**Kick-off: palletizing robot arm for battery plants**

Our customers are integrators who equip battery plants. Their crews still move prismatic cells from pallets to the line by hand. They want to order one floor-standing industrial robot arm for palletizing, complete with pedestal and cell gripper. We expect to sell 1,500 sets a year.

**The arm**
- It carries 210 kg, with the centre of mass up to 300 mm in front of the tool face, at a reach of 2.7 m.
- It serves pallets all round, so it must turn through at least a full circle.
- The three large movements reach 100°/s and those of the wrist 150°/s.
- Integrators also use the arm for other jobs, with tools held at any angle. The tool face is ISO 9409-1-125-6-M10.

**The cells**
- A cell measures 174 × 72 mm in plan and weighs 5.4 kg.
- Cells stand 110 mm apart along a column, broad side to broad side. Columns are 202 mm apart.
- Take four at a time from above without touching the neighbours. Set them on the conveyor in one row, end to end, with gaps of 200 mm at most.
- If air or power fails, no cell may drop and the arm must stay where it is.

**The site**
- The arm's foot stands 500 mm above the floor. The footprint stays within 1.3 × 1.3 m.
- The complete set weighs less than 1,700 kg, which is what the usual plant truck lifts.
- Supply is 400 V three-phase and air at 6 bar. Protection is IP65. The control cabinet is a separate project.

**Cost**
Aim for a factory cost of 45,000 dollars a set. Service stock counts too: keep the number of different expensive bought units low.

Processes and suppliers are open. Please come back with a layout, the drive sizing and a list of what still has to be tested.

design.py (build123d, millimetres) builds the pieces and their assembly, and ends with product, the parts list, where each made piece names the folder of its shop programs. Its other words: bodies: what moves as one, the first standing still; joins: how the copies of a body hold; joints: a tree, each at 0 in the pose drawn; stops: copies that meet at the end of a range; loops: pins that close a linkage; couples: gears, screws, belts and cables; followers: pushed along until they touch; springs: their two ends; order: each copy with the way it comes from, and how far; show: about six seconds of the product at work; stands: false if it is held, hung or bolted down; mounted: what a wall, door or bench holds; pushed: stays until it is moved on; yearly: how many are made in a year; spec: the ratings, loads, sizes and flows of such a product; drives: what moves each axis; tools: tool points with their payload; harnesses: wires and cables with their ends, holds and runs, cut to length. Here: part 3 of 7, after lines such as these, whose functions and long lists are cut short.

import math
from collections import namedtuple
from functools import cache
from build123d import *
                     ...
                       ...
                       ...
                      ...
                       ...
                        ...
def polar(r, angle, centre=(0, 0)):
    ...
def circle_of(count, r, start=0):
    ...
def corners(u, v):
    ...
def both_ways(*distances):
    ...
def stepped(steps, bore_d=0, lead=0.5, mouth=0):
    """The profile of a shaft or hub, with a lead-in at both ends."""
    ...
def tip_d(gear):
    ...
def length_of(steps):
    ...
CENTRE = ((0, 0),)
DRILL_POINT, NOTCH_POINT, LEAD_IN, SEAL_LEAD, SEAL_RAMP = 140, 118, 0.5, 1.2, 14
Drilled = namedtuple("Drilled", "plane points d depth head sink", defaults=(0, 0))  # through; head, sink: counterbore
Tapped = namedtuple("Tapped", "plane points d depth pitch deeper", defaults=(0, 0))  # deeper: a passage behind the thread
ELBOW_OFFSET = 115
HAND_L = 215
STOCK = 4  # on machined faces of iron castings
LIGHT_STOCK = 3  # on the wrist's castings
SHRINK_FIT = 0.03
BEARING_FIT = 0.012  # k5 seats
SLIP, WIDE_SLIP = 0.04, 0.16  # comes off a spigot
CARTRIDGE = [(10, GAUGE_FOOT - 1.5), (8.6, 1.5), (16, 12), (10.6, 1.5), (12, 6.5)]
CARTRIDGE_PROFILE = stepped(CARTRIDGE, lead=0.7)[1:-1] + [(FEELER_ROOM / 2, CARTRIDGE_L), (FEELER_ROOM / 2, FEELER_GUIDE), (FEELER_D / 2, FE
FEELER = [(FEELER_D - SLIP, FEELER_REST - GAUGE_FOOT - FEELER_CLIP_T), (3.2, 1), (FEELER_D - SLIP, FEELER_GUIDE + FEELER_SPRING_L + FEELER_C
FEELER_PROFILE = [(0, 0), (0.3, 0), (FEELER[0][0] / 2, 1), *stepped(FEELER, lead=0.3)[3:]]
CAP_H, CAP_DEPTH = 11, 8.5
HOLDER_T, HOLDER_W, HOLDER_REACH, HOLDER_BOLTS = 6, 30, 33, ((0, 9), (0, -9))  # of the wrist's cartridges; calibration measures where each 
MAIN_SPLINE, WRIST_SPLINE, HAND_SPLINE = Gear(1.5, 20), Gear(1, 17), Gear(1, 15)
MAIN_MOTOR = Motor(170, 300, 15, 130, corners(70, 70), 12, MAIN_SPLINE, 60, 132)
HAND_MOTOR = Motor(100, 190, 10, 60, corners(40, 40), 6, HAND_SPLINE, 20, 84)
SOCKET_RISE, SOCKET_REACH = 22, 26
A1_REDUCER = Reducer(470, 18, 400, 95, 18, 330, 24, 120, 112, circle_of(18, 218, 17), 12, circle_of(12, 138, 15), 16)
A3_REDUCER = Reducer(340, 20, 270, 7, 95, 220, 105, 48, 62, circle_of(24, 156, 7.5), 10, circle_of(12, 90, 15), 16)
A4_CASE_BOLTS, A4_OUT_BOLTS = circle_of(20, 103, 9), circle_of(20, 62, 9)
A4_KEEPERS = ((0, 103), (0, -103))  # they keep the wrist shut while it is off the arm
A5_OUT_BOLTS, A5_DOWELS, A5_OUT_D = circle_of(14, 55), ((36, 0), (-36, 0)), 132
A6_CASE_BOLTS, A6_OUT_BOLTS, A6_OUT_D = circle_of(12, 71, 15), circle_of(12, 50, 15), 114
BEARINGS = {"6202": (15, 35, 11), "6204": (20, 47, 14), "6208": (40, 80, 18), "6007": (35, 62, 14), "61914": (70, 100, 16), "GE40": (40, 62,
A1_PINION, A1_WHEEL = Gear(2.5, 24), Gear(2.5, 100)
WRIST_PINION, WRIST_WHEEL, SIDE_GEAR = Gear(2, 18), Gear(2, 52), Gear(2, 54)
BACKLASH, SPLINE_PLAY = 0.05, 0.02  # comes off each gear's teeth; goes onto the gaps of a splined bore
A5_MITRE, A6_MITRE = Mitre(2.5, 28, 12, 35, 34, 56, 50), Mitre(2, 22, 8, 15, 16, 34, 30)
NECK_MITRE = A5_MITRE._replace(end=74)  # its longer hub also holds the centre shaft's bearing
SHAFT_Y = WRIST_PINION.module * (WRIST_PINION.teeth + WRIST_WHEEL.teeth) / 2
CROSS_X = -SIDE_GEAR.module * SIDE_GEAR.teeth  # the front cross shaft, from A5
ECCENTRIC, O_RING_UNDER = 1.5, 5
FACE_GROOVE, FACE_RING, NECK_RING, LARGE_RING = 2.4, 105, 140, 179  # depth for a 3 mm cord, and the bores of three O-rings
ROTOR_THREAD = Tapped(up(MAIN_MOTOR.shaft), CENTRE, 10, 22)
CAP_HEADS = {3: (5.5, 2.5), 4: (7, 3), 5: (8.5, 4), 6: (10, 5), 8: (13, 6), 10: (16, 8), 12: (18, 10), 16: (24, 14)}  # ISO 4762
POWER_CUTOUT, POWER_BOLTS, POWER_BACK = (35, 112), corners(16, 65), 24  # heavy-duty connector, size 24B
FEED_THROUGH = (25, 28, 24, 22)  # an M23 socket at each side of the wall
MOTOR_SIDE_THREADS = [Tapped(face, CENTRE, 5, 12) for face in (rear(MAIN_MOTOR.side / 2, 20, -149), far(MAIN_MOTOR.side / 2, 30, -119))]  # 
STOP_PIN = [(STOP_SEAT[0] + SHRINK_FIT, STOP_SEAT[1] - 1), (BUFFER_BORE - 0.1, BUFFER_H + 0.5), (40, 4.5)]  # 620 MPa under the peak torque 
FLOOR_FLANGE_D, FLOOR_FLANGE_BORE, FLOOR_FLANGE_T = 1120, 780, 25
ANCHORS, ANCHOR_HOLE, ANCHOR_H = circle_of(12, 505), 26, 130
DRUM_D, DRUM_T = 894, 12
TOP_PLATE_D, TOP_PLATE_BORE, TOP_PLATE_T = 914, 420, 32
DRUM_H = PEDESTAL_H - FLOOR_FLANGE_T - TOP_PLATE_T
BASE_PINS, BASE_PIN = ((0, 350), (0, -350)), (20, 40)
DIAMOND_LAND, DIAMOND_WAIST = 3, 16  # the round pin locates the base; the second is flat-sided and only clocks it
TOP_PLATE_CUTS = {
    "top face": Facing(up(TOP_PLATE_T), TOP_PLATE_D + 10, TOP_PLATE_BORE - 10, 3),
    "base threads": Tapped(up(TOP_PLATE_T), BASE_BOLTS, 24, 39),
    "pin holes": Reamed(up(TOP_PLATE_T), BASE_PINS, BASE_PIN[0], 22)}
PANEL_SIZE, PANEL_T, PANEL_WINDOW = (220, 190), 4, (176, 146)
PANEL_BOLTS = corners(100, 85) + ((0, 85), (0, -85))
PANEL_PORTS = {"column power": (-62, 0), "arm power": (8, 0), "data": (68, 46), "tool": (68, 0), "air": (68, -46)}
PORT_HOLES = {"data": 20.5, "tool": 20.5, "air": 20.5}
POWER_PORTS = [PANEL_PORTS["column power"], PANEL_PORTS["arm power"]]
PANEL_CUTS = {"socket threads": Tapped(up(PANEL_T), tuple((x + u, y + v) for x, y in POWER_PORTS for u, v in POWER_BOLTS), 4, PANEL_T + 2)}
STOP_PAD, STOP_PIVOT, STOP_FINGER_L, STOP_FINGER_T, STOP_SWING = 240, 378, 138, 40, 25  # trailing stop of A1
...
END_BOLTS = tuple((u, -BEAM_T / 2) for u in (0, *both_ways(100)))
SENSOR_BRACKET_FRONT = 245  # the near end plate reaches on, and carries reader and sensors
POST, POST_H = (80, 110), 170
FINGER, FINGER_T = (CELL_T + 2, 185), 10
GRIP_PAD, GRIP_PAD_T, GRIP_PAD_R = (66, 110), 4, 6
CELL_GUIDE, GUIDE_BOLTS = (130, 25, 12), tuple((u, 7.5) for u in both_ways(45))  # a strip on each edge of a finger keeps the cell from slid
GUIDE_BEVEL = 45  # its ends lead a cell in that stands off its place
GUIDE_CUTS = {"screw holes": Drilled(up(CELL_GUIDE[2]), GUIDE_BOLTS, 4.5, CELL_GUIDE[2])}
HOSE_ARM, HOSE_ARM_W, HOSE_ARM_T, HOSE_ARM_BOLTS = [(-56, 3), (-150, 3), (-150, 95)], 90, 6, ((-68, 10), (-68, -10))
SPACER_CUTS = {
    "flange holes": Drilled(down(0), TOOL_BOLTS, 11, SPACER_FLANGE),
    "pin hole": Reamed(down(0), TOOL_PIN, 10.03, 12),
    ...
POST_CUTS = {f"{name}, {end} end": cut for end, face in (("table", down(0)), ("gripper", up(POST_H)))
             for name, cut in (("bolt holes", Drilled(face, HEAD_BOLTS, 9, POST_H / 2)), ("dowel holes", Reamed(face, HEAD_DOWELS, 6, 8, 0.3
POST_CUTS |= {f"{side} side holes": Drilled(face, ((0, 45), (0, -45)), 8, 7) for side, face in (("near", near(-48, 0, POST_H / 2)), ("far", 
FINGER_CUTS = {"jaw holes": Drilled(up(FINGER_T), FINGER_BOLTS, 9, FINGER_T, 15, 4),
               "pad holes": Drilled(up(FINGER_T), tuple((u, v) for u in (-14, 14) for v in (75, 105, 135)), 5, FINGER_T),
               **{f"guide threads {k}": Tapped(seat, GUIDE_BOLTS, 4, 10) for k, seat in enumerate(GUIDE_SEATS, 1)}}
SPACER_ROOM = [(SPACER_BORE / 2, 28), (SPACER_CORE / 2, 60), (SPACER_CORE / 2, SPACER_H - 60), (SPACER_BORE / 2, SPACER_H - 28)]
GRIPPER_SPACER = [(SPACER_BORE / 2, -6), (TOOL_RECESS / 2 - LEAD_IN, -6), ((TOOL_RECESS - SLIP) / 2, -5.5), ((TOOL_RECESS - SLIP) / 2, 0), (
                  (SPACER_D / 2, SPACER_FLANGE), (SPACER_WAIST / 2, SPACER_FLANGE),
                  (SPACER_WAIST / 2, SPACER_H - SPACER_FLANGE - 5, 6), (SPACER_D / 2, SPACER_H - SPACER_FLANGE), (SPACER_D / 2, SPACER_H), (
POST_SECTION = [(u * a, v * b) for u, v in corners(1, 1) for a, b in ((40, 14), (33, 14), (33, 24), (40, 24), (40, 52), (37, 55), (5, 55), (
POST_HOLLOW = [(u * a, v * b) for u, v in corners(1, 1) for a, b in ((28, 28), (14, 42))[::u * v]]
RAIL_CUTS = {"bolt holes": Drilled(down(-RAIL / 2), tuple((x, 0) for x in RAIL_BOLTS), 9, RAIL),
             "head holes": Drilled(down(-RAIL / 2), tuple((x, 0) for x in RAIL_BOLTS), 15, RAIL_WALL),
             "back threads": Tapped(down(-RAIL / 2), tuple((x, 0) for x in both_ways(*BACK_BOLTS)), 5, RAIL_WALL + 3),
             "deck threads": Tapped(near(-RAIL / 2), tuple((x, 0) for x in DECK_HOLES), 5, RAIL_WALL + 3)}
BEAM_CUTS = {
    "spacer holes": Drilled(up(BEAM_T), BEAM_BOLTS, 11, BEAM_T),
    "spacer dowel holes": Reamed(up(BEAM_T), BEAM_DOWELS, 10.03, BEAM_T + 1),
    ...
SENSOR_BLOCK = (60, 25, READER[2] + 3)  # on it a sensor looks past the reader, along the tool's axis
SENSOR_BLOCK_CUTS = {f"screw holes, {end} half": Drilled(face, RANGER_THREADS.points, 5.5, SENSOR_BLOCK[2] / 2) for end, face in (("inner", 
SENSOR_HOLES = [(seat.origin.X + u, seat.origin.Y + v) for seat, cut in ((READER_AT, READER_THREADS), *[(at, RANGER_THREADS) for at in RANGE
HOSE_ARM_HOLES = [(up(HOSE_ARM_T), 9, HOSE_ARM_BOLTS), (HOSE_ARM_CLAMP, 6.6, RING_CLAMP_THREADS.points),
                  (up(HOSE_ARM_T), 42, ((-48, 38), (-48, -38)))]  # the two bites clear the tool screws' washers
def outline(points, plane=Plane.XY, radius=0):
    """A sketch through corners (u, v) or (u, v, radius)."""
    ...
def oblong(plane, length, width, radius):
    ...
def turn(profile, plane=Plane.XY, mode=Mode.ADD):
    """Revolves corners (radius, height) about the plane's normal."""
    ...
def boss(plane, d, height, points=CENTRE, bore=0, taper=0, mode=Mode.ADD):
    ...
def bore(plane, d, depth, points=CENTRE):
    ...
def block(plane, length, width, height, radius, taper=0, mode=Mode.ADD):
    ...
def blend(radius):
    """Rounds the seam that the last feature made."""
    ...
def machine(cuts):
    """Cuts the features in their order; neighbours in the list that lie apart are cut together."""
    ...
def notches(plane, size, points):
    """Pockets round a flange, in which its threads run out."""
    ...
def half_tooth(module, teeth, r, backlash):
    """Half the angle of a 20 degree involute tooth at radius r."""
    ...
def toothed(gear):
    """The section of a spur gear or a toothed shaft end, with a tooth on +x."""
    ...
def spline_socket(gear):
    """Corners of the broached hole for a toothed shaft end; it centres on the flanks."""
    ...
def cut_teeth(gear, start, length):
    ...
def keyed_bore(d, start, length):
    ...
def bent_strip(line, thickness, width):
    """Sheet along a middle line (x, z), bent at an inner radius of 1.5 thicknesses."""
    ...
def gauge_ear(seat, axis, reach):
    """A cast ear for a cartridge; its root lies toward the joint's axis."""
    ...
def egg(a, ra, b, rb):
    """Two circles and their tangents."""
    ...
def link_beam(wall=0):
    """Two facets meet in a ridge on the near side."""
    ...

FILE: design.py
@cache
def link_skin():
    with BuildPart() as skin:
        add(link_beam())
        for hub in (LINK_FOOT, LINK_HEAD):
            turn([(0, LINK_NEAR), (hub.r - 3, LINK_NEAR, 8), (hub.r, LINK_PARTING), (hub.r - 3, hub.far + STOCK, 8), (0, hub.far + STOCK)], far(0, hub.x))
        turn([(0, LINK_NEAR - STOCK), (30, LINK_NEAR - STOCK), (33, LINK_NEAR + 1), (CLEVIS_R - 3, LINK_NEAR + 2, 6), (CLEVIS_R, LINK_PARTING),
              (CLEVIS_R - 2, CLEVIS_TOP, 4), (0, CLEVIS_TOP)], far(0, *ROD_EYE))
        loft([near(y) * egg((-30, 50), r, ROD_EYE, r - 84) for y, r in ((LINK_NEAR + 4, 133), (LINK_PARTING, 136))])  # the lever's web
        boss(near(165, -A2_BUFFER_R), 66, 165 - LINK_NEAR + 4 + STOCK, taper=10)
        boss(LINK_EARTH.offset(-12), 28, 12 + STOCK, taper=8)
        for seat, width in LINK_PADS:
            block(seat.offset(-28), 48, width, 28 + STOCK, 12, 5)
        for seat, hub in zip(LINK_GAUGES, (LINK_FOOT, LINK_HEAD)):
            gauge_ear(seat, (hub.x, 0, 0), 34)
    return skin.part


@cache
def link_room():
    with BuildPart() as room:
        add(link_beam(LINK_WALL))
        for hub in (LINK_FOOT, LINK_HEAD):
            boss(far(100, hub.x), 2 * hub.r - 20, LINK_WEB[1] + 12 - 100, mode=Mode.SUBTRACT)
            turn([(0, LINK_WEB[1] + STOCK), (hub.recess - 3, LINK_WEB[1] + STOCK, 6), (hub.recess, hub.far), (hub.recess, hub.far + 40), (0, hub.far + 40)], far(0, hub.x))
        boss(near(188, -A2_BUFFER_R), 62, 53, mode=Mode.SUBTRACT)
    return room.part


@cache
def link_pockets():
    """Room for both reducers, and the slot in which the rod eye swings."""
    with BuildPart() as pockets:
        for hub in (LINK_FOOT, LINK_HEAD):
            r, floor = hub.reducer.body / 2 + 3, LINK_WEB[0] - 4 - STOCK
            turn([(0, LINK_NEAR - 30), (r + 2, LINK_NEAR - 30), (r, floor, 2), (0, floor)], far(0, hub.x))
        with BuildSketch(near(BALANCE_Y + CLEVIS_GAP / 2)):
            add(outline([(0, 0), polar(300, 40), polar(330, 80), polar(310, 122), polar(300, 128), polar(CLEVIS_FLOOR - 5, 112)]))
            Circle(CLEVIS_FLOOR, mode=Mode.SUBTRACT)
        extrude(amount=CLEVIS_GAP)
    return pockets.part


def make_link_arm():
    with BuildPart() as link:
        add(link_skin())
        add(link_room(), mode=Mode.SUBTRACT)
        add(link_pockets(), mode=Mode.SUBTRACT)
        machine(LINK_CUTS)
    return link.part


def forearm_tube(wall=0):
    """Round at the wrist, filling out to the square face of the two motors."""
    with BuildPart() as tube:
        for x, half, z0, z1, fullness in FOREARM_ROWS:
            points = []
            for u, v in circle_of(32, 1, -90):
                r = (abs(u) ** fullness + abs(v) ** fullness) ** (-1 / fullness)
                points.append(((half - wall) * r * u, (z0 + z1) / 2 + ((z1 - z0) / 2 - wall) * r * v))
            with BuildSketch(rear(x)):
                with BuildLine():
                    add(Edge.make_spline([Vector(p) for p in points], periodic=True, parameters=list(range(33))))
                make_face()
        loft()
    return tube.part


@cache
def forearm_skin():
    with BuildPart() as skin:
        add(forearm_tube())
        turn([(0, CUP_NEAR), (CUP_R - 12, CUP_NEAR, 8), (CUP_R - 9, 50, 20), (CUP_R - 3, 62, 10), (CUP_R - 3, CUP_FAR + 34), (0, CUP_FAR + 34)], far(0).rotated((0, 90, 0)))
        blend(10)
        for x, _ in BRACKET_BOLTS[::2]:
            block(up(195, x), 50, 92, BRACKET_Z + STOCK - 195, 14, 5)
            blend(6)
        boss(TOP_BOSS.offset(-28), 40, 28, taper=12)
        blend(6)
        boss(SIDE_BOSS.offset(-24), 24, 24, taper=6)
        blend(4)
        block(SIDE_PORT.offset(-60), SIDE_PLATE[0] + 8, SIDE_PLATE[1] + 8, 60 + STOCK, 14, 2)
        blend(5)
        boss(A3_BUFFER.offset(-80), 66, 80 + STOCK, taper=5)
        blend(6)
        boss(A3_MARK.offset(-26), 32, 26, taper=5)
        loft([oblong(SCOOP, 44, 28, 8), oblong(SCOOP.offset(6), 84, 52, 18)], mode=Mode.SUBTRACT)
    return skin.part


def motor_pocket(grow, start, end):
    with BuildPart() as pocket:
        with BuildSketch(near(end)) as section:
            Circle(POCKET_R + grow)
            with Locations((0, POCKET_TOP + grow)):
                Rectangle(400, 100, align=(Align.CENTER, Align.MIN), mode=Mode.SUBTRACT)
            fillet(section.vertices(), 25 + grow)
        extrude(amount=end - start)
    return pocket.part

@cache
def forearm_room():
    with BuildPart() as room:
        add(forearm_tube(FOREARM_WALL))
        split(bisect_by=rear(NOSE_X + 32))
        split(bisect_by=front(MOTOR_FACE_X - 22))
        add(motor_pocket(9, -150, 150), mode=Mode.SUBTRACT)
        boss(far(CUP_FAR - 19), 2 * CUP_R + 22, 60, mode=Mode.SUBTRACT)
        boss(rear(NOSE_X - 50, 0, ELBOW_OFFSET), 180, 100)
        for seat in MOTOR_SEATS:
            boss(seat.offset(40), 72, -54)
            boss(seat, 36, -40)
        block(SIDE_PORT.offset(30), 72, 56, -90, 14)
    return room.part


@cache
def forearm_notched():
    with BuildPart() as skin:
        add(forearm_skin())
        notches(far(CUP_FAR), A3_NOTCH, A3_REDUCER.case_bolts[:12])
        boss(far(CUP_FAR + STOCK), 2 * CUP_R, 50, mode=Mode.SUBTRACT)
        add(motor_pocket(0, -170, A3_MOTOR_Y - STOCK), mode=Mode.SUBTRACT)
        boss(far(60), 122, 60, mode=Mode.SUBTRACT)
        boss(far(CUP_FAR - 2), A3_REDUCER.body - 2 * STOCK, 10, mode=Mode.SUBTRACT)
    return skin.part


def make_forearm():
    with BuildPart() as forearm:
        add(forearm_notched())
        add(forearm_room(), mode=Mode.SUBTRACT)
        machine(FOREARM_CUTS)
    return forearm.part


def wrist_body_skin():
    with BuildPart() as skin:
        turn(WRIST_BODY, rear(0))
    return skin.part


def wrist_body_room():
    r, floor = BODY_BORE / 2, BODY_FLOOR - LIGHT_STOCK
    with BuildPart() as room:
        turn([(0, 360), (r - 3, 360), (r - 3, 438), (r + 1, 442), (r + 1, floor, 3), (27, floor), (27, 600), (0, 600)], rear(0))
        boss(rear(PINION_BOSS_X), PINION_BOSS_D, BODY_FLOOR - PINION_BOSS_X, ((-SHAFT_Y, 0), (SHAFT_Y, 0)), mode=Mode.SUBTRACT)
    return room.part


def make_wrist_body():
    with BuildPart() as body:
        add(wrist_body_skin())
        add(wrist_body_room(), mode=Mode.SUBTRACT)
        machine(BODY_CUTS)
    return body.part


def neck_skin():
    with BuildPart() as skin:
        turn(NECK, rear(0).rotated((90, 0, 0)))
        turn(KNUCKLE, far(0).rotated((0, 180, 0)))
        blend(8)
        turn(KNUCKLE_FLANGE, far(0).rotated((0, 180, 0)))
    return skin.part


def neck_room():
    with BuildPart() as room:
        turn(NECK_ROOM, rear(0))
        turn(KNUCKLE_ROOM, far(0).rotated((0, 180, 0)))
    return room.part


def make_wrist_neck():
    with BuildPart() as neck:
        add(neck_skin())
        add(neck_room(), mode=Mode.SUBTRACT)
        machine(NECK_CUTS)
    return neck.part


@cache
def swivel_skin():
    """One pillow from the gear case to the cheek, less the gap of the fork."""
    with BuildPart() as draught:
        block(up(0, 0, sum(HAND_SIDES) / 2), 500, HAND_SIDES[1] - HAND_SIDES[0], 100, 10, 1.1)
        mirror(about=Plane.XY)
    with BuildPart() as skin:
        for y, r, reach, fullness in HAND_ROWS:
            points = []
            for u, v in circle_of(32, 1):
                out = (abs(u) ** fullness + abs(v) ** fullness) ** (-1 / fullness)
                points.append((r * u, r * v) if u > 0 else (reach * out * u * (1 - HAND_DRAUGHT * abs(v)), r * out * v))
            with BuildSketch(near(y)):
                with BuildLine():
                    add(Edge.make_spline([Vector(p) for p in points], periodic=True, parameters=[k + 0.7 * min(max(k - 8, 0), 16) for k in range(33)]))
                make_face()
        loft()
        add(draught.part, mode=Mode.INTERSECT)
        with BuildSketch(near(HAND_SIDES[0] + 6, CROSS_X)) as side_pad:
            Circle(36)
            add(outline([(9, 52, 10), (-33, 52, 14), (-35, 0), (-33, -52, 14), (9, -52, 10), (11, 0)]))
        extrude(outline([FORK_THROAT, *FORK_GAP, *[(x, -z, *r) for x, z, *r in FORK_GAP[::-1]]], near(FORK_GAP_Y)), 150, mode=Mode.SUBTRACT)
        blend(9)
        extrude(side_pad.sketch, HAND_SIDES[0] + 6 - SIDE_FACE + LIGHT_STOCK)
        turn(SWIVEL_DRUM, rear(0).rotated((90, 0, 0)))
        block(A6_HOLDER_AT.offset(-14), 18, HOLDER_W + 4, 14 + LIGHT_STOCK, 5, 3)
    return skin.part


@cache
def swivel_room():
    with BuildPart() as room:
        turn([(0, -210), (59, -210), (59, -146), (27, -146), (27, -96), (0, -96)], rear(0))
        boss(near(-10, CROSS_X), 53, 105)
        boss(far(20), 184, CHEEK_Y[0] - 3 - 20)  # round the A5 reducer
        block(far(20, 16), 164, 190, CHEEK_Y[0] - 3 - 20, 8)
        extrude(outline(SWIVEL_POCKET), 48, both=True)
    return room.part


def make_swivel_housing():
    with BuildPart() as housing:
        add(swivel_skin())
        add(swivel_room(), mode=Mode.SUBTRACT)
        machine(SWIVEL_CUTS)
    return housing.part


def case_outline(plane, r):
    with BuildSketch(plane) as sketch:
        with Locations((CROSS_X / 2, 0)):
            SlotCenterToCenter(-CROSS_X, 2 * r)
    return sketch.sketch


def gear_case_skin():
    rim = CASE_RIM - LIGHT_STOCK
    with BuildPart() as skin:
        extrude(case_outline(far(rim), CASE_R), SIDE_FACE - 1 - rim, taper=1.5)
        fillet(skin.edges().group_by(Axis.Y)[-1], 5)
        boss(far(SIDE_FACE - 2, CROSS_X), 116, 2 + LIGHT_STOCK, taper=10)
        boss(far(SIDE_FACE - 2), 70, SNOUT_END - SIDE_FACE + 2 + LIGHT_STOCK, ((0, 0), (CROSS_X, 0)), taper=1.5)
        extrude(case_outline(far(rim), CASE_ROOM_R + 0.5), CASE_FLOOR - LIGHT_STOCK - rim, taper=2, mode=Mode.SUBTRACT)
    return skin.part


def make_gear_case():
    with BuildPart() as case:
        add(gear_case_skin())
        machine(CASE_CUTS)
    return case.part


def box_skin():
    top = BOX_H + LIGHT_STOCK
    with BuildPart() as skin:
        block(down(top), BOX_L + 3, BOX_W + 3, top + LIGHT_STOCK, 10, 1.2)
        with BuildSketch(down(top)) as mouth:
            Rectangle(BOX_L - 2 * BOX_WALL, BOX_W - 2 * BOX_WALL)
            with Locations(*corners(BOX_L / 2 - 6, BOX_W / 2 - 6)):
                RectangleRounded(22, 22, 7, mode=Mode.SUBTRACT)
        extrude(mouth.sketch, top - BOX_FLOOR - 2, taper=1.5, mode=Mode.SUBTRACT)
        boss(up(BOX_FLOOR, BOARD_X), 12, BOARD_Z - BOX_FLOOR + LIGHT_STOCK, BOARD_HOLES, taper=6)
    return skin.part


def make_converter_box():
    with BuildPart() as box:
        add(box_skin())
        machine(BOX_CUTS)
    return box.part


# ================================================================ turned, hobbed and milled pieces
def turned(profile, cuts=None):
    with BuildPart() as piece:
        turn(profile)
        machine(cuts or {})
    return piece.part


def make_cable_tube():
    return turned(stepped(CABLE_TUBE, TUBE_BORE, *TUBE_LEAD_INS))


def make_a1_pinion():
    with BuildPart() as pinion:
        turn(A1_PINION_BLANK)
        cut_teeth(A1_PINION, A1_PINION_L - A1_PINION_FACE, A1_PINION_FACE)
        extrude(outline(spline_socket(MAIN_SPLINE)), A1_PINION_L, mode=Mode.SUBTRACT)
    return pinion.part


def make_pinion_shaft(wheel_x):
    steps = pinion_steps(wheel_x)
    with BuildPart() as shaft:
        turn(pinion_profile(steps))
        cut_teeth(WRIST_SPLINE, length_of(steps[:-2]), SPLINE_L)
        machine(key_seats(PINION_KEYS))
    return shaft.part


def make_a4_pinion_shaft():
    return make_pinion_shaft(A4_WHEEL_X)


def make_a5_pinion_shaft():
    return make_pinion_shaft(A5_WHEEL_X)


def keyed_wheel(steps, bore_d, gear, start, face, cuts=None):
    with BuildPart() as wheel:
        turn(stepped(steps, bore_d, mouth=0.6))
        cut_teeth(gear, start, face)
        keyed_bore(bore_d, 0, length_of(steps))
        machine(cuts or {})
    return wheel.part


def make_wrist_pinion():
    return keyed_wheel([(tip_d(WRIST_PINION), PINION_FACE)], PINION_BORE, WRIST_PINION, 0, PINION_FACE)


def make_a4_wheel():
    return keyed_wheel(A4_WHEEL, A4_WHEEL_BORE, WRIST_WHEEL, 0, WHEEL_FACE)


def make_a5_wheel():
    return keyed_wheel(A5_WHEEL, A5_WHEEL_BORE, WRIST_WHEEL, 0, WHEEL_FACE)


def make_side_gear():
    return keyed_wheel(SIDE_WHEEL, SIDE_GEAR_BORE, SIDE_GEAR, SIDE_GEAR_HUB[1], SIDE_GEAR_FACE, {"puller threads": PULLER_THREADS})


def make_connecting_shaft():
    with BuildPart() as shaft:
        turn(stepped(CONNECTING_SHAFT))
        cut_teeth(WRIST_SPLINE, 0, SPLINE_L)
        cut_teeth(WRIST_SPLINE, length_of(CONNECTING_SHAFT) - SPLINE_L, SPLINE_L)
    return shaft.part


def splined_sleeve(profile, spline, length):
    with BuildPart() as sleeve:
        turn(profile)
        extrude(outline(spline_socket(spline)), length, mode=Mode.SUBTRACT)
    return sleeve.part


def make_coupling():
    return splined_sleeve(COUPLING, WRIST_SPLINE, COUPLING_L)


def make_a6_coupling():
    return splined_sleeve(A6_COUPLING, HAND_SPLINE, A6_COUPLING_L)


def make_hollow_shaft():
    with BuildPart() as shaft:
        turn(stepped(HOLLOW_SHAFT)[1:-1] + HOLLOW_INSIDE)
        machine(key_seats(HOLLOW_KEYS))
    return shaft.part


def make_centre_shaft():
    with BuildPart() as shaft:
        turn(centre_profile(CENTRE_SHAFT))
        cut_teeth(HAND_SPLINE, length_of(CENTRE_SHAFT) - SPLINE_L, SPLINE_L)
        machine(key_seats(CENTRE_KEYS))
    return shaft.part


def make_cross_shaft():
    with BuildPart() as shaft:
        turn(stepped(CROSS_SHAFT))
        machine(key_seats(CROSS_KEYS))
    return shaft.part


def make_bearing_spacer():
    return turned(BEARING_SPACER)


def make_pinion_spacer():
    return turned(PINION_SPACER)


def make_fork_sleeve():
    return turned(stepped(FORK_SLEEVE, SNOUT_D, SEAL_LEAD, LEAD_IN))


def make_pin_sleeve():
    return turned(stepped(PIN_SLEEVE, PIN_D, PIN_SLEEVE_LEAD, LEAD_IN))


def make_neck_sleeve():
    return turned(NECK_SLEEVE)


def make_tool_flange():
    return turned(TOOL_FLANGE, TOOL_FLANGE_CUTS)


def make_gauge_cartridge():
    return turned(CARTRIDGE_PROFILE)


def make_feeler_pin():
    return turned(FEELER_PROFILE)


def make_gauge_post():
    return turned(stepped(GAUGE_POST), GAUGE_POST_CUTS)


def make_stop_pin():
    return turned(stepped(STOP_PIN, lead=1))


def make_barrel():
    return turned(BARREL + BARREL_INSIDE[::-1], BARREL_CUTS)


def make_cylinder_cap():
    return turned(CYLINDER_CAP)


def make_rod_gland():
    return turned(GLAND + GLAND_INSIDE[::-1], GLAND_CUTS)


def make_piston():
    return turned(PISTON, PISTON_CUTS)


def make_piston_rod():
    return turned(PISTON_ROD)


def make_pivot_pin():
    return turned(stepped(PIVOT_PIN, lead=1), PIVOT_PIN_CUTS)


def eye_outline(r, half, stock=0):
    with BuildSketch() as eye:
        Circle(r)
        Rectangle(EYE_NECK + stock, 2 * half, align=(Align.MIN, Align.CENTER))
        fillet([v for v in eye.vertices() if 0 < v.X < EYE_NECK - 1], 16)
    return eye.face()


def make_eye(r, width, half):
    with BuildPart() as eye:
        extrude(eye_outline(r, half), width / 2, both=True)
        machine(eye_cuts(width))
    return eye.part


def make_cylinder_eye():
    return make_eye(*CYLINDER_EYE)


def make_rod_eye():
    return make_eye(*ROD_EYE_SIZE)


def make_manifold():
    with BuildPart() as manifold:
        extrude(outline(MANIFOLD, up(-SPOT_DEPTH)), MANIFOLD_T + SPOT_DEPTH)
        machine(MANIFOLD_CUTS)
    return manifold.part


def make_gripper_spacer():
    return turned(GRIPPER_SPACER + SPACER_ROOM[::-1], SPACER_CUTS)


def make_head_post():
    with BuildPart() as post:
        with BuildSketch():
            add(outline(POST_SECTION))
            add(outline(POST_HOLLOW), mode=Mode.SUBTRACT)
        extrude(amount=POST_H)
        machine(POST_CUTS)
    return post.part


def make_sensor_block():
    return plate(Rectangle(*SENSOR_BLOCK[:2]), SENSOR_BLOCK[2], cuts=SENSOR_BLOCK_CUTS)


def make_beam_rail():
    with BuildPart() as rail:
        with BuildSketch(rear(0)):
            Rectangle(RAIL, RAIL)
            Rectangle(RAIL - 2 * RAIL_WALL, RAIL - 2 * RAIL_WALL, mode=Mode.SUBTRACT)
        extrude(amount=BEAM[0] / 2, both=True)
        machine(RAIL_CUTS)
    return rail.part


# ================================================================ plate and sheet
def plate(shape, thickness, holes=(), cuts=None):
    """A cut outline with its cut holes (diameter, points), and what is machined afterwards."""
    with BuildPart() as piece:
        extrude(shape, thickness)
        for d, points in holes:
            bore(up(thickness), d, thickness, points)
        machine(cuts or {})
    return piece.part


def make_floor_flange():
    return plate(Circle(FLOOR_FLANGE_D / 2), FLOOR_FLANGE_T, [(FLOOR_FLANGE_BORE, CENTRE), (ANCHOR_HOLE, ANCHORS)])


def make_pedestal_drum():
    with BuildPart() as drum:
        boss(up(0), DRUM_D, DRUM_H, bore=DRUM_D - 2 * DRUM_T)
    return drum.part


def make_top_plate():
    return plate(Circle(TOP_PLATE_D / 2), TOP_PLATE_T, [(TOP_PLATE_BORE, CENTRE)], TOP_PLATE_CUTS)


def panel_outline():
    with BuildSketch() as panel:
        RectangleRounded(*PANEL_SIZE, 10)
        with Locations(*POWER_PORTS):
            RectangleRounded(*POWER_CUTOUT, 2, mode=Mode.SUBTRACT)
        with Locations(*PANEL_BOLTS):
            Circle(3.3, mode=Mode.SUBTRACT)
        for name, d in PORT_HOLES.items():
            with Locations(PANEL_PORTS[name]):
                Circle(d / 2, mode=Mode.SUBTRACT)
    return panel.face()


def make_connector_panel():
    return plate(panel_outline(), PANEL_T, cuts=PANEL_CUTS)


def make_base_cover():
    with BuildSketch() as cover:
        Circle(BASE_COVER_D / 2)
        for bolt in BASE_COVER_BOLTS[:3]:
            SlotCenterPoint((0, 0), bolt, 24)
    return plate(cover.face(), COVER_T, [(5.5, BASE_COVER_BOLTS), (8, BASE_COVER_DRAINS)])


def stop_finger_outline():
    return outline(STOP_FINGER + [(x, -y, r) for x, y, r in STOP_FINGER[::-1]])


def make_stop_finger():
    return plate(stop_finger_outline(), STOP_FINGER_T, cuts=STOP_FINGER_CUTS)


def make_box_lid():
    return plate(RectangleRounded(BOX_L + 2, BOX_W + 2, 10), LID_T, [(5.5, LID_BOLTS)])


def gasket(size):
    with BuildPart() as piece:
        extrude(outline(size.outer), size.thickness)
        extrude(outline(size.inner), size.thickness, mode=Mode.SUBTRACT)
        bore(up(size.thickness), size.hole, size.thickness, size.holes)
    return piece.part


def make_lid_gasket():
    return gasket(LID_GASKET)


def make_socket_gasket():
    return gasket(SOCKET_GASKET)


def make_gear_gasket():
    return gasket(GEAR_GASKET)

def make_converter_board():
    return plate(Rectangle(*BOARD_SIZE), BOARD_T, [(3.2, BOARD_HOLES)])


def make_shoulder_cover():
    return plate(Circle(LINK_FOOT.recess + 21), COVER_T, [(6.6, LINK_CUTS["foot cover threads"].points)])


def make_elbow_cover():
    return plate(Circle(LINK_HEAD.recess + 21), COVER_T, [(6.6, LINK_CUTS["head cover threads"].points)])


def make_socket_plate():
    return plate(RectangleRounded(*SIDE_PLATE, 12), SIDE_PLATE_T, [(5.5, SIDE_BOLTS), (FEED_THROUGH[0] + 0.5, SIDE_SOCKETS)])


def make_retaining_plate():
    return plate(Circle(RETAINING_PLATE_D / 2), RETAINING_PLATE_T, [(11, CENTRE)])


def make_pin_plate():
    return plate(Circle(PIN_PLATE_D / 2), RETAINING_PLATE_T, [(11, CENTRE)])


def make_clevis_plate():
    return plate(Circle(CLEVIS_PLATE_D / 2), RETAINING_PLATE_T, [(11, CENTRE)])


def holder_outline():
    return outline([(-7, HOLDER_W / 2), (-7, -HOLDER_W / 2), (HOLDER_REACH + 9, -HOLDER_W / 2), (HOLDER_REACH + 9, HOLDER_W / 2)], radius=4)


def make_cartridge_holder():
    return plate(holder_outline(), HOLDER_T, cuts=HOLDER_CUTS)


def make_bearing_retainer():
    return plate(Circle(RETAINER_D / 2), RETAINER_T, [(41, CENTRE), (5.5, RETAINER_BOLTS)])


def make_motor_plate():
    return plate(RectangleRounded(*MOTOR_PLATE, 25), MOTOR_PLATE_T, cuts=MOTOR_PLATE_CUTS)


def make_gear_cover():
    with BuildPart() as cover:
        add(gear_cover_skin())
        machine(GEAR_COVER_CUTS)
    return cover.part


def gear_cover_skin():
    with BuildPart() as skin:
        extrude(case_outline(up(-LIGHT_STOCK), CASE_R), GEAR_COVER_RIM + LIGHT_STOCK, taper=2)
        extrude(skin.faces().sort_by(Axis.Z)[-1], GEAR_COVER_T - GEAR_COVER_RIM, taper=GEAR_COVER_SLOPE)
        fillet(skin.edges().group_by(Axis.Z)[-1], 30)
        fillet(skin.edges().filter_by_position(Axis.Z, GEAR_COVER_RIM - 0.1, GEAR_COVER_RIM + 0.1), 4)
    return skin.part


def beam_outline():
    with BuildSketch() as beam:
        RectangleRounded(*BEAM, 5)
        with Locations(*[(x, 0) for x in BEAM_WINDOWS]):
            RectangleRounded(*BEAM_WINDOW, 25, mode=Mode.SUBTRACT)
    return beam.face()


def make_gripper_beam():
    return plate(beam_outline(), BEAM_T, cuts=BEAM_CUTS)


def finger_outline():
    return RectangleRounded(*FINGER, 6, align=(Align.CENTER, Align.MIN))


def make_finger():
    return plate(finger_outline(), FINGER_T, cuts=FINGER_CUTS)


def grip_pad_outline():
    return oblong(up(0, 0, FINGER[1] - GRIP_PAD[1] / 2), *GRIP_PAD, GRIP_PAD_R)


def make_grip_pad():
    return plate(grip_pad_outline(), GRIP_PAD_T)


def bracket(line, thickness, width, holes, cuts=None):
    """A bent strip with its cut holes (plane, diameter, points)."""
    with BuildPart() as piece:
        bent_strip(line, thickness, width)
        for plane, d, points in holes:
            bore(plane, d, thickness, points)
        machine(cuts or {})
    return piece.part


def make_hose_bracket():
    return bracket(HOSE_BRACKET, BRACKET_T, BRACKET_W, HOSE_BRACKET_HOLES, HOSE_BRACKET_CUTS)


def make_hose_arm():
    return bracket(HOSE_ARM, HOSE_ARM_T, HOSE_ARM_W, HOSE_ARM_HOLES)


def make_tie_bracket():
    return bracket(TIE_BRACKET, TIE_BRACKET_T, TIE_BRACKET_W, TIE_BRACKET_HOLES)


def make_strain_relief():
    return bracket(RELIEF, RELIEF_T, RELIEF_W, RELIEF_HOLES)


def make_interface_bracket():
    return bracket(INTERFACE, INTERFACE_T, INTERFACE_W, INTERFACE_HOLES)


def make_a4_cartridge_holder():
    return bracket(A4_HOLDER, HOLDER_T, HOLDER_W, A4_HOLDER_HOLES, A4_HOLDER_CUTS)


def end_outline(reach):
    half = BEAM[1] / 2 + DECK_T
    return outline([(half, -FRAME_BACK), (-half, -FRAME_BACK), (-half, -reach), (half, -reach)], radius=4)


def make_sensor_bracket():
    return plate(end_outline(SENSOR_BRACKET_FRONT), END_T, [(6.6, END_BOLTS), (6, SENSOR_HOLES)])


def make_end_plate():
    return plate(end_outline(FRAME_FRONT), END_T, [(6.6, END_BOLTS)])


def make_back_plate():
    start, end = HOOD_X - 5, BEAM[0] / 2 - 0.5
    return plate(oblong(up(0, (start + end) / 2), end - start, HOOD_W, 2), BACK_T, [(5.5, [(x, y) for x in BACK_BOLTS for y in both_ways(RAIL_Y)])])


def make_deck_plate():
    with BuildPart() as deck:
        extrude(outline(DECK), DECK_T)
        for x, y, length, width in DECK_WINDOWS:
            block(up(0, x, y), length, width, DECK_T, 12, mode=Mode.SUBTRACT)
        bore(up(DECK_T), 6, DECK_T, [(x, -RAIL / 2) for x in DECK_HOLES])
    return deck.part


def make_spacer_hood():
    return bracket(HOOD, BACK_T, HOOD_W, HOOD_HOLES)


def make_cell_guide():
    length, width, thickness = CELL_GUIDE
    inner = length / 2 - thickness * math.tan(math.radians(GUIDE_BEVEL))
    with BuildPart() as guide:
        extrude(outline([(-inner, 0), (inner, 0), (length / 2, thickness), (-length / 2, thickness)], near(0)), width / 2, both=True)
        machine(GUIDE_CUTS)
    return guide.part


# ================================================================ bought servo motors; the shaft points along +z from the flange
def motor_sockets(motor):
    """Mouths of the power and the resolver socket, as planes that look the way the plugs come out."""
    x = motor.side / 2 + SOCKET_RISE
    if motor is HAND_MOTOR:
        return [down(-motor.length - 14, u, 0) for u in (-20, 20)]
    neck = motor_zones(motor)[4]
    return [Plane((x, SOCKET_REACH, neck + z), (1, 0, 0), (0, 1, 0)) for z in (44, 14.5)]


def motor_zones(motor):
    """Where stator, brake and resolver end, from the flange."""
    return [-round(motor.length * share) for share in (0.1, 0.6, 0.64, 0.8, 0.86, 0.95)]


def motor_housing(motor):
    half, (_, _, waist, _, neck, end) = motor.side / 2, motor_zones(motor)
    cut = 2 * (half - motor.bolts[0][0]) + 1.3 * motor.screw
    eight = [(u * a, v * b) for u, v in corners(1, 1) for a, b in ((half, half - cut), (half - cut, half))[::u * v]]
    with BuildPart() as housing:
        block(down(0), motor.side, motor.side, motor.flange, 24 if motor is MAIN_MOTOR else 10)
        extrude(outline(eight, radius=5), neck)
        boss(up(waist), 1.5 * motor.side, 3, bore=motor.side - 4, mode=Mode.SUBTRACT)  # seam of the brake housing
        turn([(0, neck), (motor.cap / 2, neck), (motor.cap / 2 - 3, -motor.length, 8), (0, -motor.length)])
        boss(up(0), motor.pilot - SLIP, 8)
        if motor is not HAND_MOTOR:
            o_ring_groove(motor.pilot, 4)
            boss(up(neck + 6), 1.5 * motor.side, 1, bore=motor.side - 2, mode=Mode.SUBTRACT)  # seam of the resolver's cover, and its screws
            heads = circle_of(4, (motor.cap + motor.side) / 4, 22)
            boss(down(neck), round(0.06 * motor.side), 4, heads)
            bore(down(neck - 4), round(0.03 * motor.side), 2.5, heads)
        for mouth in motor_sockets(motor):
            boss(mouth, 26, -20 if motor is HAND_MOTOR else -SOCKET_REACH - 15)
            if motor is not HAND_MOTOR:
                root = mouth.offset(-SOCKET_REACH).origin
                block(front(root.X, root.Y, root.Z), 28, 28, SOCKET_RISE + 4, 4)
        bore(up(-motor.flange - 8), round(0.76 * motor.side), -neck - motor.flange - 14)
        bore(up(neck + 8), round(0.5 * motor.side), neck + 8 - end)
        bore(up(8), motor_journal(motor) + 0.1, 40)
        bore(up(0.05), motor_journal(motor) + 20.1, 12.1)
        bore(up(0), 1.125 * motor.screw, motor.flange, motor.bolts)
        if motor is MAIN_MOTOR:
            machine(dict(enumerate(MOTOR_SIDE_THREADS)))
    return housing.part


def motor_journal(motor):
    return tip_d(motor.spline) + 6


def motor_stator(motor):
    start, end, *_ = motor_zones(motor)
    outer, inner = round(0.76 * motor.side) / 2, 0.23 * motor.side
    return turned([(inner, start - 14), (inner + 3, start - 14), (inner + 3, start, 2), (outer - 6, start, 2), (outer - 6, start - 14), (outer, start - 14), (outer, end + 14),
                   (outer - 6, end + 14), (outer - 6, end, 2), (inner + 3, end, 2), (inner + 3, end + 14), (inner, end + 14)])


def motor_rotor(motor):
    start, end, *_, tail = motor_zones(motor)
    journal, core, tip = motor_journal(motor) / 2, 0.23 * motor.side - 0.8, motor_journal(motor) / 2 - 3
    collar = motor.shaft - A1_PINION_L + 1 if motor is MAIN_MOTOR else 8
    with BuildPart() as rotor:
        turn([(0, tail + 2), (journal, tail + 2), (journal, end + 14), (core, end + 14), (core, start - 14), (journal, start - 14), (journal, collar), (tip, collar), (tip, motor.shaft), (0, motor.shaft)])
        boss(down(0), 2 * journal + 20, 12)  # front bearing
        cut_teeth(motor.spline, collar, motor.shaft)
        if motor is MAIN_MOTOR:
            machine({"end": ROTOR_THREAD})
    return rotor.part


def motor_brake(motor):
    _, _, start, end, *_ = motor_zones(motor)
    return ring(motor_journal(motor) + 0.1, round(0.76 * motor.side), start - end, end)


def motor_resolver(motor):
    *_, start, end = motor_zones(motor)
    return ring(motor_journal(motor) + 1, round(0.5 * motor.side), start - end - 2, end + 2)


# ================================================================ bought cycloidal reducers; their teeth and lobes aren't drawn
def ring(bore_d, d, height, z=0):
    with BuildPart() as piece:
        boss(up(z), d, height, bore=bore_d)
    return piece.part


def o_ring_groove(d, z):
    boss(up(z - 2), d + 1, 4, bore=d - O_RING_UNDER, mode=Mode.SUBTRACT)


def face_groove(face, ring_bore):
    boss(face, ring_bore + 7, -FACE_GROOVE, bore=ring_bore - 1, mode=Mode.SUBTRACT)


def pin_seats(face, points, d, depth):
    """A round hole locates; the second pin only clocks, in a slot."""
    with BuildSketch(face) as seats:
        with Locations(points[0]):
            Circle(d / 2)
        with Locations(points[1]):
            SlotCenterToCenter(2, d)
    extrude(seats.sketch, -depth, mode=Mode.SUBTRACT)


def grooved(unit, groove, *where):
    with BuildPart() as piece:
        add(unit)
        groove(*where)
    return piece.part


def disc_zone(size):
    return 24 - size.back, size.length - 32


def output_threads(size):
    return Tapped(up(size.out), size.out_bolts, size.out_screw, 26)


def posts(size):
    return circle_of(3, size.cranks + 12, 60)


def reducer_case(size):
    play = WIDE_SLIP if size is A1_REDUCER else SLIP  # the motors of A2 and A3 plug straight in, and need the closer pilot
    r, room, (low, high) = size.body / 2 - play / 2, size.carrier / 2 + 14, disc_zone(size)
    sleeve = [(r - 3, size.thick), (r - 3, size.length)] * (size.length > size.thick)
    with BuildPart() as case:
        turn([(room, -size.back), (r - 0.5, -size.back), (r, 0.5 - size.back), (r, 0), (size.flange / 2, 0), (size.flange / 2, size.thick, 2), *sleeve,
              (room, size.length), (room, high + 2), (room - 7, high + 2), (room - 7, low - 2), (room, low - 2)])
        o_ring_groove(size.body, -3)
        bore(up(size.thick), size.case_screw + 1.5, size.thick, size.case_bolts)
    return case.part


def reducer_carrier(size):
    low, high = disc_zone(size)
    sun = input_radius(size)
    with BuildPart() as carrier:
        boss(up(-size.back), size.carrier - WIDE_SLIP, low + size.back, bore=2 * sun + 2)
        boss(up(high), size.carrier - WIDE_SLIP, size.out - high, bore=size.bore)
        boss(up(low), 40, high - low, posts(size))
        bore(down(-size.back), 2 * (size.cranks - sun) + 2, 12, circle_of(3, size.cranks))
        bore(down(-size.back), 24.1, high + size.back + 9, circle_of(3, size.cranks))
        bore(up(size.out), size.out_screw, output_threads(size).depth, size.out_bolts)
        input_bearing(size, 0.1, Mode.SUBTRACT)
        face_groove(up(size.out), LARGE_RING if size is A1_REDUCER else FACE_RING)
    return carrier.part


def input_radius(size):
    return size.bore / 2 + 10 if size is A1_REDUCER else size.bore / 2 - 1


def input_bearing(size, play=0, mode=Mode.ADD):
    """The ring on which the input shaft runs in the carrier."""
    z = 14 - size.back if size is A1_REDUCER else size.out - 16
    boss(up(z - play / 2), 2 * input_radius(size) + 10 + play, 6 + play, mode=mode)


def reducer_disc(size):
    low, high = disc_zone(size)
    return plate(Circle(size.carrier / 2 + 5), (high - low) / 2 - 1.5, [(size.bore + 6, CENTRE), (40.1, circle_of(3, size.cranks)), (45, posts(size))])


def reducer_crank(size):
    low, high = disc_zone(size)
    with BuildPart() as crank:
        boss(up(1 - size.back), 24, high + size.back + 7)
        boss(up(1 - size.back), 2 * (size.cranks - input_radius(size)) - 1, 10)  # planet wheel
        for at in disc_places(size):
            boss(Plane(at), 40, (high - low) / 2 - 1.5)
    return crank.part


def disc_places(size):
    low, high = disc_zone(size)
    return [Pos(ECCENTRIC, 0, low + 1), Pos(-ECCENTRIC, 0, (low + high) / 2 + 0.5)]


def crank_places(size):
    return [Pos(u, v) for u, v in circle_of(3, size.cranks)]


def main_bearing_places(size):
    low, high = disc_zone(size)
    return [Pos(0, 0, low - 20), Pos(0, 0, high + 2)]


def reducer_bearing(size):
    return ring(size.carrier + 0.02, size.carrier + 28, 18)


def lip_seal(shaft, d, height, z=0):
    """Its open side, at z, looks toward the oil."""
    r, outer, wall, top = shaft / 2, d / 2, min(3, (d - shaft) / 8), z + height
    return turned([(outer, z), (outer, top), (r + 0.7 * wall, top), (r - 0.25, z + 3), (r + wall, z + 2), (r + 1.4 * wall, top - wall), (outer - wall, top - wall), (outer - wall, z)])


def reducer_seal(size):
    return lip_seal(size.carrier - WIDE_SLIP, size.carrier + 28, 10, size.length - 10)


def reducer_input(size, motor_z):
    with BuildPart() as shaft:
        boss(up(motor_z + 22), 2 * input_radius(size), size.out - 8 - motor_z - 22)
        input_bearing(size)
        extrude(outline(spline_socket(MAIN_SPLINE), up(motor_z)), MAIN_MOTOR.shaft + 3, mode=Mode.SUBTRACT)
    return shaft.part


def make_a1_centre_gear():
    with BuildPart() as gear:
        extrude(up(A1_WHEEL_Z) * toothed(A1_WHEEL), A1_PINION_FACE - 2)
        boss(up(A1_WHEEL_Z), 2 * input_radius(A1_REDUCER), 20 - A1_REDUCER.back - A1_WHEEL_Z)
        input_bearing(A1_REDUCER)
        bore(up(0), A1_REDUCER.bore, -A1_WHEEL_Z)
    return gear.part


def make_a4_reducer_case():
    r = BODY_BORE / 2 - WIDE_SLIP / 2
    core, start = A4_CORE_R + 0.05, A4_SEAM + 1
    case = turned([(core, start), (A4_SEAM_R + 0.5, start), (112.5, 372, 25), (113, BODY_FRONT), (r, BODY_FRONT), (r, A4_BACK), (core, A4_BACK)],
                  {"screws": Drilled(down(start), A4_CASE_BOLTS, 11, 57, 17, 44), "keepers": Drilled(down(start), A4_KEEPERS, 6.6, 57, 11, 44)})
    return grooved(case, o_ring_groove, BODY_BORE, BODY_FRONT + 5)


def make_a4_reducer_output():
    r = 45 - SLIP / 2
    length = A4_BACK - NECK_FACE
    output = turned([(30.06, NECK_FACE - 4), (r, NECK_FACE - 4), (r, NECK_FACE), (NECK_ROOT_D / 2, NECK_FACE), (A4_SEAM_R, A4_SEAM), (A4_CORE_R, A4_SEAM), (A4_CORE_R, A4_BACK),
                     (30.06, A4_BACK), (30.06, 420), (38, 420), (38, 360), (30.06, 360)], {"screws": Drilled(up(A4_BACK), A4_OUT_BOLTS, 9, length, 14, length - NECK_SCREW_GRIP)})
    return grooved(output, face_groove, down(NECK_FACE), NECK_RING)


def keyed_input(profile, key):
    return turned(profile, key_seats([key]))


def make_a4_reducer_input():
    r = (A4_WHEEL_BORE + SHRINK_FIT) / 2
    return keyed_input([(23, 330.1), (r, 330.1), (r, 360.1), (37.9, 360.1), (37.9, 419.9), (r, 419.9), (r, 440.1), (34, 440.1), (34, A4_WHEEL_X), (r, A4_WHEEL_X), (r, A4_WHEEL_X + WHEEL_FACE), (23, A4_WHEEL_X + WHEEL_FACE)], A4_INPUT_KEY)


def make_a5_reducer_case():
    r = 50 - SLIP / 2
    case = turned([(22.05, BARREL_FAR - 5), (r, BARREL_FAR - 5), (r, BARREL_FAR), (88, BARREL_FAR, 1), (88, 126, 2), (A5_OUT_D / 2 + 0.03, 126), (A5_OUT_D / 2 + 0.03, 72), (22.05, 72)],
                  {"threads": A5_CASE_THREADS})
    return grooved(case, face_groove, down(BARREL_FAR), FACE_RING)


def make_a5_reducer_output():
    r = (A5_OUT_D - SLIP) / 2
    output = turned([(23, 72.1), (r, 72.1), (r, CHEEK_Y[0]), (19, CHEEK_Y[0]), (19, 118.1), (23, 118.1)], {"threads": A5_OUT_THREADS})  # an anvil reaches the input through its bore
    return grooved(output, pin_seats, A5_OUT_THREADS.plane, A5_DOWELS, 10.03, 14)


def make_a5_reducer_input():
    r = (A5_MITRE.bore + SHRINK_FIT) / 2
    return keyed_input([(0, A5_MITRE.start), (r, A5_MITRE.start), (r, A5_MITRE.end), (22, A5_MITRE.end), (22, 118), (0, 118)], A5_INPUT_KEY)


def make_a6_reducer_case():
    r = 62 - SLIP / 2
    case = turned([(12.05, 144), (r, 144), (r, -DRUM_FACE), (80, -DRUM_FACE), (80, 191, 2), (A6_OUT_D / 2 + 0.05, 191), (A6_OUT_D / 2 + 0.05, 173), (50.05, 173), (50.05, 149), (12.05, 149)],
                  {"screws": Drilled(up(191), A6_CASE_BOLTS, 6.6, 16, 11, 7)})
    return grooved(case, o_ring_groove, SWIVEL_CUTS["A6 reducer seat"].d, -DRUM_FACE - 5)


def make_a6_reducer_output():
    face = HAND_L - TOOL_FLANGE_T
    return turned([(13, 149.1), (50, 149.1), (50, 173.1), (A6_OUT_D / 2, 173.1), (A6_OUT_D / 2, face), (20, face), (20, face - 5), (10, face - 5), (10, 184.1), (13, 184.1)],
                  {"threads": A6_OUT_THREADS})


def make_a6_reducer_input():
    r = (A6_MITRE.bore + SHRINK_FIT) / 2
    return keyed_input([(0, A6_MITRE.start), (r, A6_MITRE.start), (r, A6_MITRE.end), (12, A6_MITRE.end), (12, 76), (0, 76)], A6_INPUT_KEY)


def mitre_gear(size):
    """Straight teeth; the apex of the pitch cone is the origin."""
    pitch_r = size.module * size.teeth / 2
    cone, spread = pitch_r * math.sqrt(2), size.teeth * math.sqrt(2)
    flank = []
    for k in (-1.25, -0.6, 0, 0.5, 1):
        slope = math.radians(45) + math.atan(k * size.module / cone)
        flank.append((math.tan(slope), math.sqrt(2) * half_tooth(size.module, spread, cone + k * size.module, BACKLASH)))
    rim = [polar(r, 360 * k / size.teeth + side * a) for k in range(size.teeth) for side in (-1, 1) for r, a in flank[::-side]]
    heel, toe = 2 * pitch_r, 2 * pitch_r - size.face * math.sqrt(2)
    back, front_z = pitch_r + 2 * size.module, toe / 2 - 2 * size.module
    recess = min(toe - size.start, size.bore / 2 + 12) if size.start < toe / 2 + 5 else size.bore / 2 + 4.5
    with BuildPart() as gear:
        loft([outline([(u * z, v * z) for u, v in rim], up(z)) for z in (front_z, back)], ruled=True)
        turn([(0, toe - recess), (recess, toe - recess), (toe - front_z, front_z), (heel - front_z, front_z), (heel - back, back), (0, back)], mode=Mode.INTERSECT)
        boss(up(back), size.hub, size.end - 1 - back)
        boss(up(size.end - 1), size.bore + (10 if size.bore > 20 else 5), 1)
        bore(up(size.start), 2 * recess, size.start)
        bore(up(size.end), size.bore - BEARING_FIT, size.end)
        keyed_bore(size.bore, HOLLOW_X if size is NECK_MITRE else 0, size.end)
    return gear.part


# ================================================================ standard parts and other bought units
def hexagon(plane, across, height, mode=Mode.ADD):
    with BuildSketch(plane) as sketch:
        RegularPolygon(across / 2, 6, major_radius=False)
    extrude(sketch.sketch, height, mode=mode)


@cache
def cap_screw(d, length):
    head, key = CAP_HEADS[d]
    with BuildPart() as screw:
        turn([(0, -length), (d / 2, -length), (d / 2, 0), (head / 2, 0), (head / 2, 0.9 * d), (head / 2 - 0.1 * d, d), (0, d)])
        hexagon(up(d), key, -0.55 * d, Mode.SUBTRACT)
    return screw.part


def hex_bolt(d, length, across, head):
    with BuildPart() as bolt:
        hexagon(up(0), across, head)
        boss(down(0), d, length)
    return bolt.part


def nut(d, across, height):
    with BuildPart() as piece:
        hexagon(up(0), across, height)
        bore(up(height), d, height)
    return piece.part


def dowel(d, length):
    return turned(stepped([(d, length)], lead=min(1, d / 10)))


def make_diamond_pin():
    """Its lower half is a round press fit; the two lands of its upper half look square to the line between the pins."""
    d, length = BASE_PIN
    relief = [(-d / 2, DIAMOND_LAND / 2), (0, DIAMOND_WAIST / 2), (d / 2, DIAMOND_LAND / 2), (d / 2, d), (-d / 2, d)]
    with BuildPart() as pin:
        turn(stepped([(d + SHRINK_FIT, length / 2), (d, length / 2)], lead=1))
        for face in (up(length / 2), down(length)):
            extrude(outline(relief, face), length / 2, mode=Mode.SUBTRACT)
    return pin.part


def o_ring(bore_d, cord=3):
    with BuildPart() as piece:
        Torus((bore_d + cord) / 2, cord / 2)
    return piece.part


def raceway(name, play=0):
    bore_d, d, width = BEARINGS[name]
    r, deep = (bore_d + 0.32 * (d - bore_d)) / 2 + play, 0.05 * (d - bore_d)
    return [(r, 10 * play), (r, 0.3 * width), (r - deep, 0.4 * width), (r - deep, 0.6 * width), (r, 0.7 * width), (r, width - 10 * play)]


def inner_ring(name):
    bore_d, _, width = BEARINGS[name]
    return turned([(bore_d / 2, 0, 0.6), *raceway(name), (bore_d / 2, width, 0.6)])


def outer_ring(name):
    """With the row of balls between its seals."""
    bore_d, d, width = BEARINGS[name]
    land = (bore_d + 0.68 * (d - bore_d)) / 2
    return turned([(d / 2, 0, 0.6), (land, 0), (land, 0.3), *raceway(name, 0.03), (land, width - 0.3), (land, width), (d / 2, width, 0.6)])


def eye_outer_ring():
    with BuildPart() as piece:
        add(outer_ring("GE40"))
        boss(up((BEARINGS["GE40"][2] - EYE_RING_W) / 2), BEARINGS["GE40"][1] + 2, EYE_RING_W, mode=Mode.INTERSECT)
    return piece.part


def make_circlip():
    with BuildPart() as clip:
        with BuildSketch():
            with Locations((0.6, 0)):
                Circle(11.2)
            with Locations((-11, 3), (-11, -3)):
                Circle(2.2)
                Circle(1, mode=Mode.SUBTRACT)
            Circle(9, mode=Mode.SUBTRACT)
            Rectangle(20, 2, align=(Align.MAX, Align.CENTER), mode=Mode.SUBTRACT)
        extrude(amount=1.2)
    return clip.part


def make_bore_circlip():
    with BuildPart() as clip:
        with BuildSketch():
            Circle(BORE_CLIP[0] / 2)
            with Locations((-0.8, 0)):
                Circle(21.2, mode=Mode.SUBTRACT)
            with Locations((-19.5, 7), (-19.5, -7)):
                Circle(2.7)
                Circle(1.25, mode=Mode.SUBTRACT)
            Rectangle(30, 9, align=(Align.MAX, Align.CENTER), mode=Mode.SUBTRACT)
        extrude(amount=1.75)
    return clip.part


def parallel_key(size):
    with BuildPart() as key:
        with BuildSketch(rear(0)):
            SlotOverall(size.length, size.width, rotation=90)
        extrude(amount=size.height)
    return key.part


def cup_seal(inner, outer):
    """Its lips, at z = 0, look toward the oil."""
    a, b = inner / 2, outer / 2
    return turned([(a - 0.3, 0), (a + 0.9, 0), ((a + b) / 2, CUP_H / 2), (b - 0.9, 0), (b + 0.3, 0), (b - 0.1, CUP_H), (a + 0.1, CUP_H)])


def guide_band(outer):
    with BuildPart() as band:
        with BuildSketch():
            Circle(outer / 2)
            Circle(outer / 2 - BAND_T, mode=Mode.SUBTRACT)
            Rectangle(outer, 3, align=(Align.MIN, Align.CENTER), mode=Mode.SUBTRACT)
        extrude(amount=BAND_W)
    return band.part

def make_feeler_clip():
    with BuildPart() as clip:
        with BuildSketch():
            Circle(3.6)
            Circle(FEELER[1][0] / 2, mode=Mode.SUBTRACT)
            Rectangle(5, 2.7, align=(Align.MAX, Align.CENTER), mode=Mode.SUBTRACT)
        extrude(amount=-0.6)
    return clip.part


def make_cartridge_cap():
    r, thread = CARTRIDGE[2][0] / 2, CARTRIDGE[4][0] / 2
    return turned([(thread, 0), (r, 0), (r, CAP_H, 1.5), (0, CAP_H), (0, CAP_DEPTH), (thread, CAP_DEPTH)])


def make_stop_cap():
    r = STOP_PIN[2][0] / 2 - 0.15
    return turned([(r, -4), (r + 1.5, -4), (r + 1.5, 1.5, 1.2), (0, 1.5), (0, 0), (r, 0)])


def make_probe_socket():
    with BuildPart() as socket:
        add(bulkhead(16, 19, 12, 15))
        bore(up(15), 8.2, 9)
    return socket.part


def screw_plug(d, length, head):
    with BuildPart() as plug:
        turn([(0, -length), (d / 2, -length), (d / 2, 0), (head / 2, 0), (head / 2, 4, 1), (0, 4)])
        hexagon(up(4), 8 if d > 14 else 6, -6, Mode.SUBTRACT)
    return plug.part


def set_screw(d, length):
    with BuildPart() as screw:
        turn([(0, -length), (d / 2 - 0.6, -length), (d / 2, 0.6 - length), (d / 2, 0), (0, 0)])
        hexagon(up(0), d / 2, -0.78 * d, Mode.SUBTRACT)
    return screw.part
